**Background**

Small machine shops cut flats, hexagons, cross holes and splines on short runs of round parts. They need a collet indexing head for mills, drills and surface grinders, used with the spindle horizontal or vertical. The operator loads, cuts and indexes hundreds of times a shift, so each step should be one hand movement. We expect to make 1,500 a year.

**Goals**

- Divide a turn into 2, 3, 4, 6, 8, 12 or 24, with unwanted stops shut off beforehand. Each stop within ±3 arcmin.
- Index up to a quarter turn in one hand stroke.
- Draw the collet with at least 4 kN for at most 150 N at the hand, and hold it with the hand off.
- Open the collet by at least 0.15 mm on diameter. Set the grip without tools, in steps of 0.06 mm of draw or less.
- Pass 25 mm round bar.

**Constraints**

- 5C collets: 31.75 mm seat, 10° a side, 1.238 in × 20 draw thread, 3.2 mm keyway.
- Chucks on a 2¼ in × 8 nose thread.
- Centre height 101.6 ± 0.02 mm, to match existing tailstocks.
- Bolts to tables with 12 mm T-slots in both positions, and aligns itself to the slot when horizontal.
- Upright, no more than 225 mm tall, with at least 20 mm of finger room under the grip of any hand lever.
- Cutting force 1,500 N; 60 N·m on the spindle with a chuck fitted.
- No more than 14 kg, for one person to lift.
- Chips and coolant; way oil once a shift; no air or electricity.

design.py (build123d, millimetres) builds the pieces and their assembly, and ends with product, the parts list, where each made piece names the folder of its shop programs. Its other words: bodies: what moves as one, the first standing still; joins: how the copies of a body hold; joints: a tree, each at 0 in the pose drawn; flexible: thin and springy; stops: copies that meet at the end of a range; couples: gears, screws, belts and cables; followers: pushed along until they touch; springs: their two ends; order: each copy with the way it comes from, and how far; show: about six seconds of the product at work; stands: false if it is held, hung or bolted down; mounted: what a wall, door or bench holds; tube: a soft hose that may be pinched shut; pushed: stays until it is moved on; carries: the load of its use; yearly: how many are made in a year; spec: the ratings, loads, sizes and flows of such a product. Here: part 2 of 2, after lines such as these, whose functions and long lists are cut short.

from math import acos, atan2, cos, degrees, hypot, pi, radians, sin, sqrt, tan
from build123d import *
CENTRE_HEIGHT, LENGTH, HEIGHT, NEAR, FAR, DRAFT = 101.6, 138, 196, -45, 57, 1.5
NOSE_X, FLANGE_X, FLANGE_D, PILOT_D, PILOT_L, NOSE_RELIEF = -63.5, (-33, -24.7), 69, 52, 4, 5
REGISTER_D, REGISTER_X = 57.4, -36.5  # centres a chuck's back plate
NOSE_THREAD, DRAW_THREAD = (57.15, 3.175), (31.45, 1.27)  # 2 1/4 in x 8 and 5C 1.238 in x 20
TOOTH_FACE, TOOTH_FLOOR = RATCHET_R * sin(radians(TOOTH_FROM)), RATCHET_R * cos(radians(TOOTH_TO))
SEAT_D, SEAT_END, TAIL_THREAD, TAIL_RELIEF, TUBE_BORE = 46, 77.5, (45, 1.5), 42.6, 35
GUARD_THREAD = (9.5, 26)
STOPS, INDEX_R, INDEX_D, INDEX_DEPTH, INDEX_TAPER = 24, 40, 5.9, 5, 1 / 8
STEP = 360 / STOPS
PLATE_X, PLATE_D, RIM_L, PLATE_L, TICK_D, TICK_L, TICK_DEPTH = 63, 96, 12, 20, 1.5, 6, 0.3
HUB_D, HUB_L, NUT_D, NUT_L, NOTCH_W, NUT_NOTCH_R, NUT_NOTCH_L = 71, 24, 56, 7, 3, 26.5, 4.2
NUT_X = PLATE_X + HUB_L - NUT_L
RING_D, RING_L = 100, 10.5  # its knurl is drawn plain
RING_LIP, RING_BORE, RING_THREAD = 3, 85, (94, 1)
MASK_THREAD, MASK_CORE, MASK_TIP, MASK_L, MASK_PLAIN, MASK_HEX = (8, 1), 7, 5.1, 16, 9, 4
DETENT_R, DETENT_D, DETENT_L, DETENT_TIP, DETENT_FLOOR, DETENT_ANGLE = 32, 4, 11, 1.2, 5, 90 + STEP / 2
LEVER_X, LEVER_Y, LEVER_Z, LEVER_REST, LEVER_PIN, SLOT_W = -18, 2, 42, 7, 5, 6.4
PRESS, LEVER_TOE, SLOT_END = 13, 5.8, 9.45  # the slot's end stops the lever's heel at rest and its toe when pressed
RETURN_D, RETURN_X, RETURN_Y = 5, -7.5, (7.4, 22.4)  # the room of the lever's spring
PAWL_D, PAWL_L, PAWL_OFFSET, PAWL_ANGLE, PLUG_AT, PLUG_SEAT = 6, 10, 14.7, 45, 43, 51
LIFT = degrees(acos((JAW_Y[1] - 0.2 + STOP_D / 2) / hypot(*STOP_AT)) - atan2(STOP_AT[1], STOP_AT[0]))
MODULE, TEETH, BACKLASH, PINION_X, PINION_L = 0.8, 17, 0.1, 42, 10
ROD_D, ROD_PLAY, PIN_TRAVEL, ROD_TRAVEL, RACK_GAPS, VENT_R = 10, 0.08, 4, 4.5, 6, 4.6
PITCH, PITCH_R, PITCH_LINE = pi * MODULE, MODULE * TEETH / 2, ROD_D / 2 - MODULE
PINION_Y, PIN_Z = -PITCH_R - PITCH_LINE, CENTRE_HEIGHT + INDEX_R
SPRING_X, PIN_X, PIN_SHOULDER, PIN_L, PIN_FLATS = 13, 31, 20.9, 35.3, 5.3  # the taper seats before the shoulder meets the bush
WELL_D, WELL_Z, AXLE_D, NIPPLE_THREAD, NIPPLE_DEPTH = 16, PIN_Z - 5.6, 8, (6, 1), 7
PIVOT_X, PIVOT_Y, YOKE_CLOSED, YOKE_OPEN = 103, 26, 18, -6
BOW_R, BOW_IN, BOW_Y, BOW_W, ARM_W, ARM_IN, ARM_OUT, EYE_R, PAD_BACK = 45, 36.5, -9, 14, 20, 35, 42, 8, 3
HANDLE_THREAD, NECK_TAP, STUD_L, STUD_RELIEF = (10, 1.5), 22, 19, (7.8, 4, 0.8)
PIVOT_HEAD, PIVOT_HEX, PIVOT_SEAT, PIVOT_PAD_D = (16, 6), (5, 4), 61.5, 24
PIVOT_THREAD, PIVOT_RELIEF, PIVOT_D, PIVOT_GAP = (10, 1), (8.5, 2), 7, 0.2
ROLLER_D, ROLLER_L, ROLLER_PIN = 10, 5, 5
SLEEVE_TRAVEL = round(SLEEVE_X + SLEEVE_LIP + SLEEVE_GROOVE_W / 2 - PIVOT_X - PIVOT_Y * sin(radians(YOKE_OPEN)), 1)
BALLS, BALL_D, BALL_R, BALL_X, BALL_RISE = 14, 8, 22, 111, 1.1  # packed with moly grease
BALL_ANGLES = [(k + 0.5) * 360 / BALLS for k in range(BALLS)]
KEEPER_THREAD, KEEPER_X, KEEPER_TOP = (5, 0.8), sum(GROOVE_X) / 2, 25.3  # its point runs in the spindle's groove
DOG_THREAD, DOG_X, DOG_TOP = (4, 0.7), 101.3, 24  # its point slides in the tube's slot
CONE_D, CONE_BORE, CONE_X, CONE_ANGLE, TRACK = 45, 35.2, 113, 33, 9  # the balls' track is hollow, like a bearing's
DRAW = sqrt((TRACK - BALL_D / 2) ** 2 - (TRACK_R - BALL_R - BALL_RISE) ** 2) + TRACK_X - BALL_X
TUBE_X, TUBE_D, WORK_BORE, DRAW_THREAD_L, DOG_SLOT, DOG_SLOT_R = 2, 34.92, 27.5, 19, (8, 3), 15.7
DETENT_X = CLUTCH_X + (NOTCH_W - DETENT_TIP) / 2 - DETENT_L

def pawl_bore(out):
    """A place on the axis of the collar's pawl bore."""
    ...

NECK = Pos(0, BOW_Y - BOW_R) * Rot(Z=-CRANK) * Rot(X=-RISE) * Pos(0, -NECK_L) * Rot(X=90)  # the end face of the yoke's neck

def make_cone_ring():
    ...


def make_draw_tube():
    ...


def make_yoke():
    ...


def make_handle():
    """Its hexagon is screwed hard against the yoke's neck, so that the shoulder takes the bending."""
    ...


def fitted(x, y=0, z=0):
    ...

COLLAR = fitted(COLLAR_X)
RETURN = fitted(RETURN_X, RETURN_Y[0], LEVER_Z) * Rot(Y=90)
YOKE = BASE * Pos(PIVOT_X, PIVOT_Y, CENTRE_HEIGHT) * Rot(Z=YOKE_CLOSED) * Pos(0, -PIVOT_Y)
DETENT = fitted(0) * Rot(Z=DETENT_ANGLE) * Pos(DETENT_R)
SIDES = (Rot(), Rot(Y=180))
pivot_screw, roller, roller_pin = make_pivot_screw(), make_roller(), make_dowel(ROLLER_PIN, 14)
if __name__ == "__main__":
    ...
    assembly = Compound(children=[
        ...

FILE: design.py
        fitted(CONE_X) * make_cone_ring(),  # Cone ring-1
        fitted(TUBE_X) * make_draw_tube(),  # Draw tube-1
        YOKE * make_yoke(),  # Yoke-1
        *[YOKE * side * Pos(Z=BOW_R - 14.5) * roller_pin for side in SIDES],  # Roller pin
        *[YOKE * side * Pos(Z=ARM_IN - ROLLER_L - 0.2) * roller for side in SIDES],  # Roller
        *[YOKE * side * Pos(0, PIVOT_Y, PIVOT_SEAT) * pivot_screw for side in SIDES],  # Pivot screw
        YOKE * NECK * make_handle(),  # Handle-1
    ])


def made(name, material, finish, *threads):
    return {name: {"folder": name.lower().replace(" ", "_"), "material": material, "finish": finish, **({"threads": threads} if threads else {})}}


def thread(male, size, start, end, at=Location()):
    return {"male": male, "d": size[0], "pitch": size[1], "from": (at * Pos(Z=start)).position, "to": (at * Pos(Z=end)).position}


def joint(name, kind, on, moves, at, axis, **more):
    return {"name": name, "type": kind, "on": on, "moves": moves, "at": at, "axis": axis, **more}


def put(way, travel, *names):
    return {"put": names, "from": way, "travel": travel}


def copies(name, count):
    return [f"{name}-{k + 1}" for k in range(count)]


C45, FREE, ALLOY = "steel C45", "free-cutting steel 11SMnPb30", "alloy steel 42CrMo4"
CASE, BEARING, TOOL = "case-hardening steel 16MnCr5", "bearing steel 100Cr6", "tool steel O1"
PAINT, BLACK, BRIGHT = "#c3c9d6 paint", "blackened steel", "steel"
FRONT, REAR, ABOVE, BELOW, WINDOW = (-1, 0, 0), (1, 0, 0), (0, 0, 1), (0, 0, -1), (0, -1, 0)
AXIS, PAWL_WAY = fitted(0).position, (0, cos(radians(PAWL_ANGLE)), sin(radians(PAWL_ANGLE)))
BALL_WAYS = {k + 1: (0, cos(radians(angle)), sin(radians(angle))) for k, angle in enumerate(BALL_ANGLES)}
SWING = YOKE_OPEN - YOKE_CLOSED

product = {
    "name": "Horizontal/vertical 5C collet indexer",
    "yearly": 1500,
    "pieces": {
        **made("Body", "cast iron", PAINT,
               *[thread(False, PIVOT_THREAD, 48, PIVOT_SEAT, Pos(PIVOT_X, PIVOT_Y, CENTRE_HEIGHT) * side) for side in SIDES]),
        **made("Table key", C45, BLACK),
        **made("Nameplate", "brass C260", "#96574a paint"),
        **made("Spindle", CASE, BRIGHT, thread(True, NOSE_THREAD, NOSE_X + PILOT_L, REGISTER_X - NOSE_RELIEF),
               thread(True, TAIL_THREAD, NUT_X, NUT_X + NUT_L)),
        **made("Ratchet", TOOL, BRIGHT),
        **made("Collet key", TOOL, BRIGHT),
        **made("Thrust washer", "phosphor bronze", "bronze"),
        **made("Nose guard", FREE, BLACK, thread(False, NOSE_THREAD, *GUARD_THREAD)),
        **made("Collar", "cast iron", PAINT),
        **made("Lever", ALLOY, BLACK),
        **made("Pawl", TOOL, BRIGHT),
        **made("Index pin", TOOL, BRIGHT),
        **made("Plunger", TOOL, BLACK),
        **made("Pinion", CASE, BRIGHT),
        **made("Bush", BEARING, BRIGHT),
        **made("Cap", FREE, BLACK),
        **made("Index plate", "nitriding steel 31CrMoV9", BRIGHT, thread(True, RING_THREAD, RIM_L + 2, PLATE_L),
               *[thread(False, MASK_THREAD, INDEX_DEPTH + 2, PLATE_L, at) for at in PolarLocations(INDEX_R, STOPS)]),
        **made("Masking screw", "bolt steel 23MnB4", BLACK, thread(True, MASK_THREAD, MASK_PLAIN, MASK_L)),
        **made("Backing ring", FREE, BLACK, thread(False, RING_THREAD, 0, RING_L - RING_LIP - 2)),
        **made("Thrust nut", C45, BLACK, thread(False, TAIL_THREAD, 0, NUT_L)),
        **made("Lock finger", "mild steel S235", BLACK),
        **made("Detent", TOOL, BRIGHT),
        **made("Clutch plate", CASE, BLACK),
        **made("Cone ring", BEARING, BRIGHT),
        **made("Sleeve", BEARING, BLACK),
        **made("Draw tube", C45, BLACK),
        **made("Yoke", "ductile iron", PAINT, thread(False, HANDLE_THREAD, -NECK_TAP, 0, NECK)),
        **made("Handle", ALLOY, "chrome", thread(True, HANDLE_THREAD, -STUD_L, -STUD_RELIEF[1])),
        **made("Pivot screw", ALLOY, BLACK, thread(True, PIVOT_THREAD, ARM_OUT + PIVOT_GAP - PIVOT_SEAT, -2)),
        **made("Roller", BEARING, BRIGHT),
        **made("Pin spring", "spring steel", BRIGHT),
        **made("Lever spring", "spring steel", BRIGHT),
        **made("Pawl spring", "spring steel", BRIGHT),
        **made("Detent spring", "spring steel", BRIGHT),
        "Key screw": {"bought": "ISO4762 M5x10"},
        "Finger screw, thread lock": {"bought": "ISO7380 M3x8"},
        "Pawl plug, thread lock": {"bought": "ISO4026 M8x8", "finish": BLACK},
        "Pin plug, thread lock": {"bought": "ISO4026 M12x12", "finish": BLACK},
        "Stop pin": {"bought": "hardened dowel pin ISO 8734 8x28", "material": BEARING, "finish": BRIGHT, "grams": 11},
        "Lever pin": {"bought": "hardened dowel pin ISO 8734 5x22", "material": BEARING, "finish": BRIGHT, "grams": 3.4},
        "Roller pin": {"bought": "hardened dowel pin ISO 8734 5x14", "material": BEARING, "finish": BRIGHT, "grams": 2.1},
        "Ball": {"bought": "BALL 8"},
        "Timing ball": {"bought": "BALL 3"},
        "Drive key": {"bought": "parallel key DIN 6885-3 B 14x6x14", "material": C45, "finish": BRIGHT, "grams": 9.2},
        "Keeper screw, thread lock": {"bought": "dog-point set screw ISO 4028 M5x6 45H", "material": ALLOY, "finish": BLACK, "grams": 0.6,
                                      "threads": [thread(True, KEEPER_THREAD, 0, -4.7)]},
        "Dog screw, thread lock": {"bought": "dog-point set screw ISO 4028 M4x8 45H", "material": ALLOY, "finish": BLACK, "grams": 0.5,
                                   "threads": [thread(True, DOG_THREAD, 0, -6)]},
        "Retaining ring": {"bought": "snap ring for shafts SW 52", "material": "spring steel", "finish": BLACK, "grams": 4, "flexible": True},
        "Oil nipple": {"bought": "lubricating nipple DIN 71412 A M6", "material": "brass", "finish": "brass", "grams": 4,
                       "threads": [thread(True, NIPPLE_THREAD, 0, -5.5)]},
        "Drive rivet": {"bought": "round-head grooved pin ISO 8746 2x5", "material": "brass", "finish": "brass", "grams": 0.2},
    },
    "bodies": {
        "frame": ["Body-1"],
        "spindle": ["Spindle-1", "Ratchet-1", "Timing ball-1", "Collet key-1", "Nose guard-1", "Drive key-1", "Index plate-1", *copies("Masking screw", STOPS),
                    "Backing ring-1", "Thrust nut-1", "Lock finger-1", "Finger screw, thread lock-1", "Detent spring-1"],
        "collar": ["Collar-1", "Lever pin-1", "Lever spring-1", "Pawl plug, thread lock-1", "Pawl spring-1"],
        "lever": ["Lever-1"], "pawl": ["Pawl-1"], "plunger": ["Plunger-1"], "pinion": ["Pinion-1"], "pin": ["Index pin-1"],
        "clutch": ["Clutch plate-1", "Retaining ring-1", "Keeper screw, thread lock-1", "Dog screw, thread lock-1"],
        "detent": ["Detent-1"], "sleeve": ["Sleeve-1"], "tube": ["Draw tube-1", "Cone ring-1"],
        "yoke": ["Yoke-1", "Handle-1", *copies("Roller pin", 2)],
        **{f"roller {k}": [f"Roller-{k}"] for k in (1, 2)},
        **{f"ball {k}": [f"Ball-{k}"] for k in BALL_WAYS},
    },
    "joins": [*[[name, "Body-1", "press"] for name in ("Stop pin-1", "Bush-1", "Cap-1", *copies("Drive rivet", 2))],
              ["Lever pin-1", "Collar-1", "press"], ["Collet key-1", "Spindle-1", "press"], ["Ratchet-1", "Spindle-1", "press"],
              ["Cone ring-1", "Draw tube-1", "press"],
              *[[name, "Yoke-1", "press"] for name in copies("Roller pin", 2)], ["Retaining ring-1", "Clutch plate-1", "snap"]],
    "joints": [
        joint("index", "hinge", "frame", "spindle", AXIS, FRONT, after={"press": PRESS}, holds_by=["Index pin-1", "Index plate-1"]),
        joint("lift", "hinge", "frame", "collar", AXIS, FRONT, range=[0, LIFT], holds_by="hand"),
        joint("press", "hinge", "collar", "lever", fitted(LEVER_X, LEVER_Y, LEVER_Z).position, ABOVE, range=[0, PRESS]),
        joint("pawl", "slide", "collar", "pawl", (COLLAR * pawl_bore(TOOTH_FLOOR)).position, PAWL_WAY, range=[0, 3.6]),
        joint("plunger", "slide", "frame", "plunger", fitted(0, 2 * PINION_Y, INDEX_R).position, REAR, range=[0, ROD_TRAVEL]),
        joint("pinion", "hinge", "frame", "pinion", fitted(PINION_X, PINION_Y, INDEX_R).position, ABOVE, range=[0, degrees(ROD_TRAVEL / PITCH_R)]),
        joint("pin", "slide", "frame", "pin", fitted(PIN_X, 0, INDEX_R).position, FRONT, range=[0, ROD_TRAVEL]),
        joint("grip", "hinge", "spindle", "clutch", AXIS, REAR, after={"closer": SWING}, holds_by=["Detent-1", "Clutch plate-1"]),
        joint("detent", "slide", "spindle", "detent", (DETENT * Pos(Z=DETENT_X)).position, FRONT, range=[0, 1]),
        # The ring stops the handle 1 degree past 0, with the balls about 3 onto the land
        joint("closer", "hinge", "frame", "yoke", fitted(PIVOT_X, PIVOT_Y).position, ABOVE, range=[SWING, 0]),
        *[joint(f"roller {k}", "hinge", "yoke", f"roller {k}", YOKE.position, ABOVE) for k in (1, 2)],
        joint("sleeve", "slide", "clutch", "sleeve", AXIS, REAR, range=[-SLEEVE_TRAVEL, 0.2]),
        *[joint(f"ball {k}", "slide", "clutch", f"ball {k}", fitted(BALL_X).position, way, range=[0, BALL_RISE], holds_by="load")
          for k, way in BALL_WAYS.items()],
        joint("draw", "slide", "clutch", "tube", AXIS, REAR, range=[-DRAW, 0], holds_by="load"),
    ],
    "stops": [
        {"joint": "lift", "at": 0, "between": ["Collar-1", "Stop pin-1"]},
        {"joint": "lift", "at": LIFT, "between": ["Collar-1", "Stop pin-1"]},
        {"joint": "press", "at": 0, "between": ["Lever-1", "Collar-1"]},
        {"joint": "press", "at": PRESS, "between": ["Lever-1", "Collar-1"]},
        {"joint": "plunger", "at": ROD_TRAVEL, "between": ["Plunger-1", "Body-1"]},
        {"joint": "pin", "at": 0, "between": ["Index pin-1", "Index plate-1"]},
        {"joint": "closer", "at": 0, "between": ["Sleeve-1", "Retaining ring-1"]},
        {"joint": "closer", "at": SWING, "between": ["Sleeve-1", "Clutch plate-1"]},
    ],
    "couples": [
        {"follows": "pinion", "drive": "plunger", "ratio": degrees(1 / PITCH_R), "between": ["Pinion-1", "Plunger-1"]},
        {"follows": "pin", "drive": "pinion", "ratio": radians(PITCH_R), "between": ["Index pin-1", "Pinion-1"]},
    ],
    "followers": [
        # The lever pushes the plunger in; the pin, riding on the plate, holds it there, and its spring returns it at the next open hole
        {"joint": "plunger", "between": ["Plunger-1", "Lever-1"], "pushed": True},
        {"joint": "pawl", "between": ["Pawl-1", "Ratchet-1"], "toward": -1},
        {"joint": "detent", "between": ["Detent-1", "Clutch plate-1"], "toward": -1},
        {"joint": "sleeve", "between": ["Sleeve-1", "Roller-1"], "pushed": True},
        *[{"joint": f"ball {k}", "between": [f"Ball-{k}", "Sleeve-1"], "toward": 1} for k, way in BALL_WAYS.items() if way[2] < 0],
        {"joint": "draw", "between": ["Cone ring-1", "Ball-11"], "toward": -1},
        *[{"joint": f"ball {k}", "between": [f"Ball-{k}", "Cone ring-1"], "toward": -1} for k, way in BALL_WAYS.items() if way[2] > 0],
    ],
    "springs": [
        {"copy": "Pin spring-1", "from": ["frame", fitted(SPRING_X, 0, INDEX_R).position], "to": ["pin", fitted(PIN_X, 0, INDEX_R).position]},
        {"copy": "Lever spring-1", "from": ["lever", RETURN.position], "to": ["collar", fitted(RETURN_X, RETURN_Y[1], LEVER_Z).position]},
        {"copy": "Pawl spring-1", "from": ["pawl", (COLLAR * pawl_bore(TOOTH_FLOOR + PAWL_L)).position],
         "to": ["collar", (COLLAR * pawl_bore(PLUG_AT)).position]},
        {"copy": "Detent spring-1", "from": ["spindle", (DETENT * Pos(Z=PLATE_X + DETENT_FLOOR)).position],
         "to": ["detent", (DETENT * Pos(Z=DETENT_X)).position]},
    ],
    "order": [
        {"put": ["Body-1"]},
        put(FRONT, 20, "Stop pin-1"), put(REAR, 95, "Bush-1"), put(FRONT, 80, "Index pin-1"), put(FRONT, 45, "Pin spring-1"),
        put(FRONT, 25, "Pin plug, thread lock-1"),
        put(FRONT, 60, "Plunger-1"), put(ABOVE, 40, "Pinion-1"), put(ABOVE, 40, "Cap-1"), put(ABOVE, 25, "Oil nipple-1"),
        {"group": "ratchet", "steps": [{"put": ["Collar-1"]}, put(WINDOW, 50, "Lever spring-1"), put(WINDOW, 50, "Lever-1"),
                                       put(ABOVE, 30, "Lever pin-1")]},
        put(FRONT, 30, "@ratchet"), put(FRONT, 30, "Thrust washer-1"),
        {"group": "spindle", "steps": [{"put": ["Spindle-1"]}, put(WINDOW, 15, "Timing ball-1"), put(REAR, 125, "Ratchet-1"),
                                       put(WINDOW, 25, "Collet key-1")]},
        put(FRONT, 130, "@spindle"), put(WINDOW, 40, "Drive key-1"),
        put(PAWL_WAY, 35, "Pawl-1"), put(PAWL_WAY, 25, "Pawl spring-1"), put(PAWL_WAY, 15, "Pawl plug, thread lock-1"),
        {"group": "plate", "steps": [{"put": ["Index plate-1"]}, put(REAR, 30, *copies("Masking screw", STOPS)), put(REAR, 20, "Backing ring-1")]},
        put(REAR, 85, "@plate"), put(REAR, 65, "Thrust nut-1"), put(REAR, 65, "Lock finger-1"), put(REAR, 70, "Finger screw, thread lock-1"),
        put(REAR, 80, "Detent spring-1"), put(REAR, 70, "Detent-1"),
        {"group": "tube", "steps": [{"put": ["Draw tube-1"]}, put(FRONT, 130, "Cone ring-1")]},
        {"group": "yoke", "steps": [{"put": ["Yoke-1"]}, put(ABOVE, 20, "Roller pin-1"), put(BELOW, 20, "Roller pin-2"),
                                    put(BELOW, 15, "Roller-1"), put(ABOVE, 15, "Roller-2")]},
        {"group": "closer", "steps": [{"put": ["Clutch plate-1"]}, *[put(way, 25, f"Ball-{k}") for k, way in BALL_WAYS.items()],
                                      put(REAR, 25, "Sleeve-1"), put(REAR, 10, "Retaining ring-1"), put(REAR, 130, "@tube"),
                                      put(WINDOW, 30, "Dog screw, thread lock-1"), put(WINDOW, 80, "@yoke")]},
        put(REAR, 145, "@closer"), put(WINDOW, 40, "Keeper screw, thread lock-1"), put(ABOVE, 40, "Pivot screw-1"), put(BELOW, 75, "Pivot screw-2"),
        put((YOKE * NECK).z_axis.direction, 25, "Handle-1"), put(FRONT, 40, "Nose guard-1"),
        put(BELOW, 10, *copies("Table key", 2)), put(BELOW, 20, *copies("Key screw", 2)),
        put(WINDOW, 10, "Nameplate-1"), put(WINDOW, 10, *copies("Drive rivet", 2)),
    ],
    "show": [
        {"move": {"closer": SWING}, "seconds": 1},
        {"move": {"grip": -2 * STEP}, "seconds": 0.8},
        {"move": {"closer": 0}, "seconds": 1},
        {"move": {"press": PRESS}, "seconds": 0.6},
        {"move": {"lift": STEP, "index": STEP}, "seconds": 1.2},
        {"move": {"plunger": 0}, "seconds": 0.2},
        {"move": {"press": 0}, "seconds": 0.3},
        {"move": {"lift": 0}, "seconds": 1},
    ],
    "stands": False,
    "mounted": ["Body-1"],
    "carries": [{"on": ["Spindle-1"], "newtons": 1500}],
    "spec": {
        "mates": [["Spindle-1", "5C spindle", fitted(NOSE_X).position, FRONT]],
        "work": [{"drive": "closer", "by": "hand", "out": "draw", "travel": 0.5, "newtons": 5000},
                 {"drive": "press", "by": "hand", "out": "pin", "travel": PIN_TRAVEL}],
        "loads": [{"joint": "index", "newton_metres": 60}, *[{"joint": name, "newtons": 150} for name in ("closer", "lift", "press")]],
        "grams": 12000,
    },
}
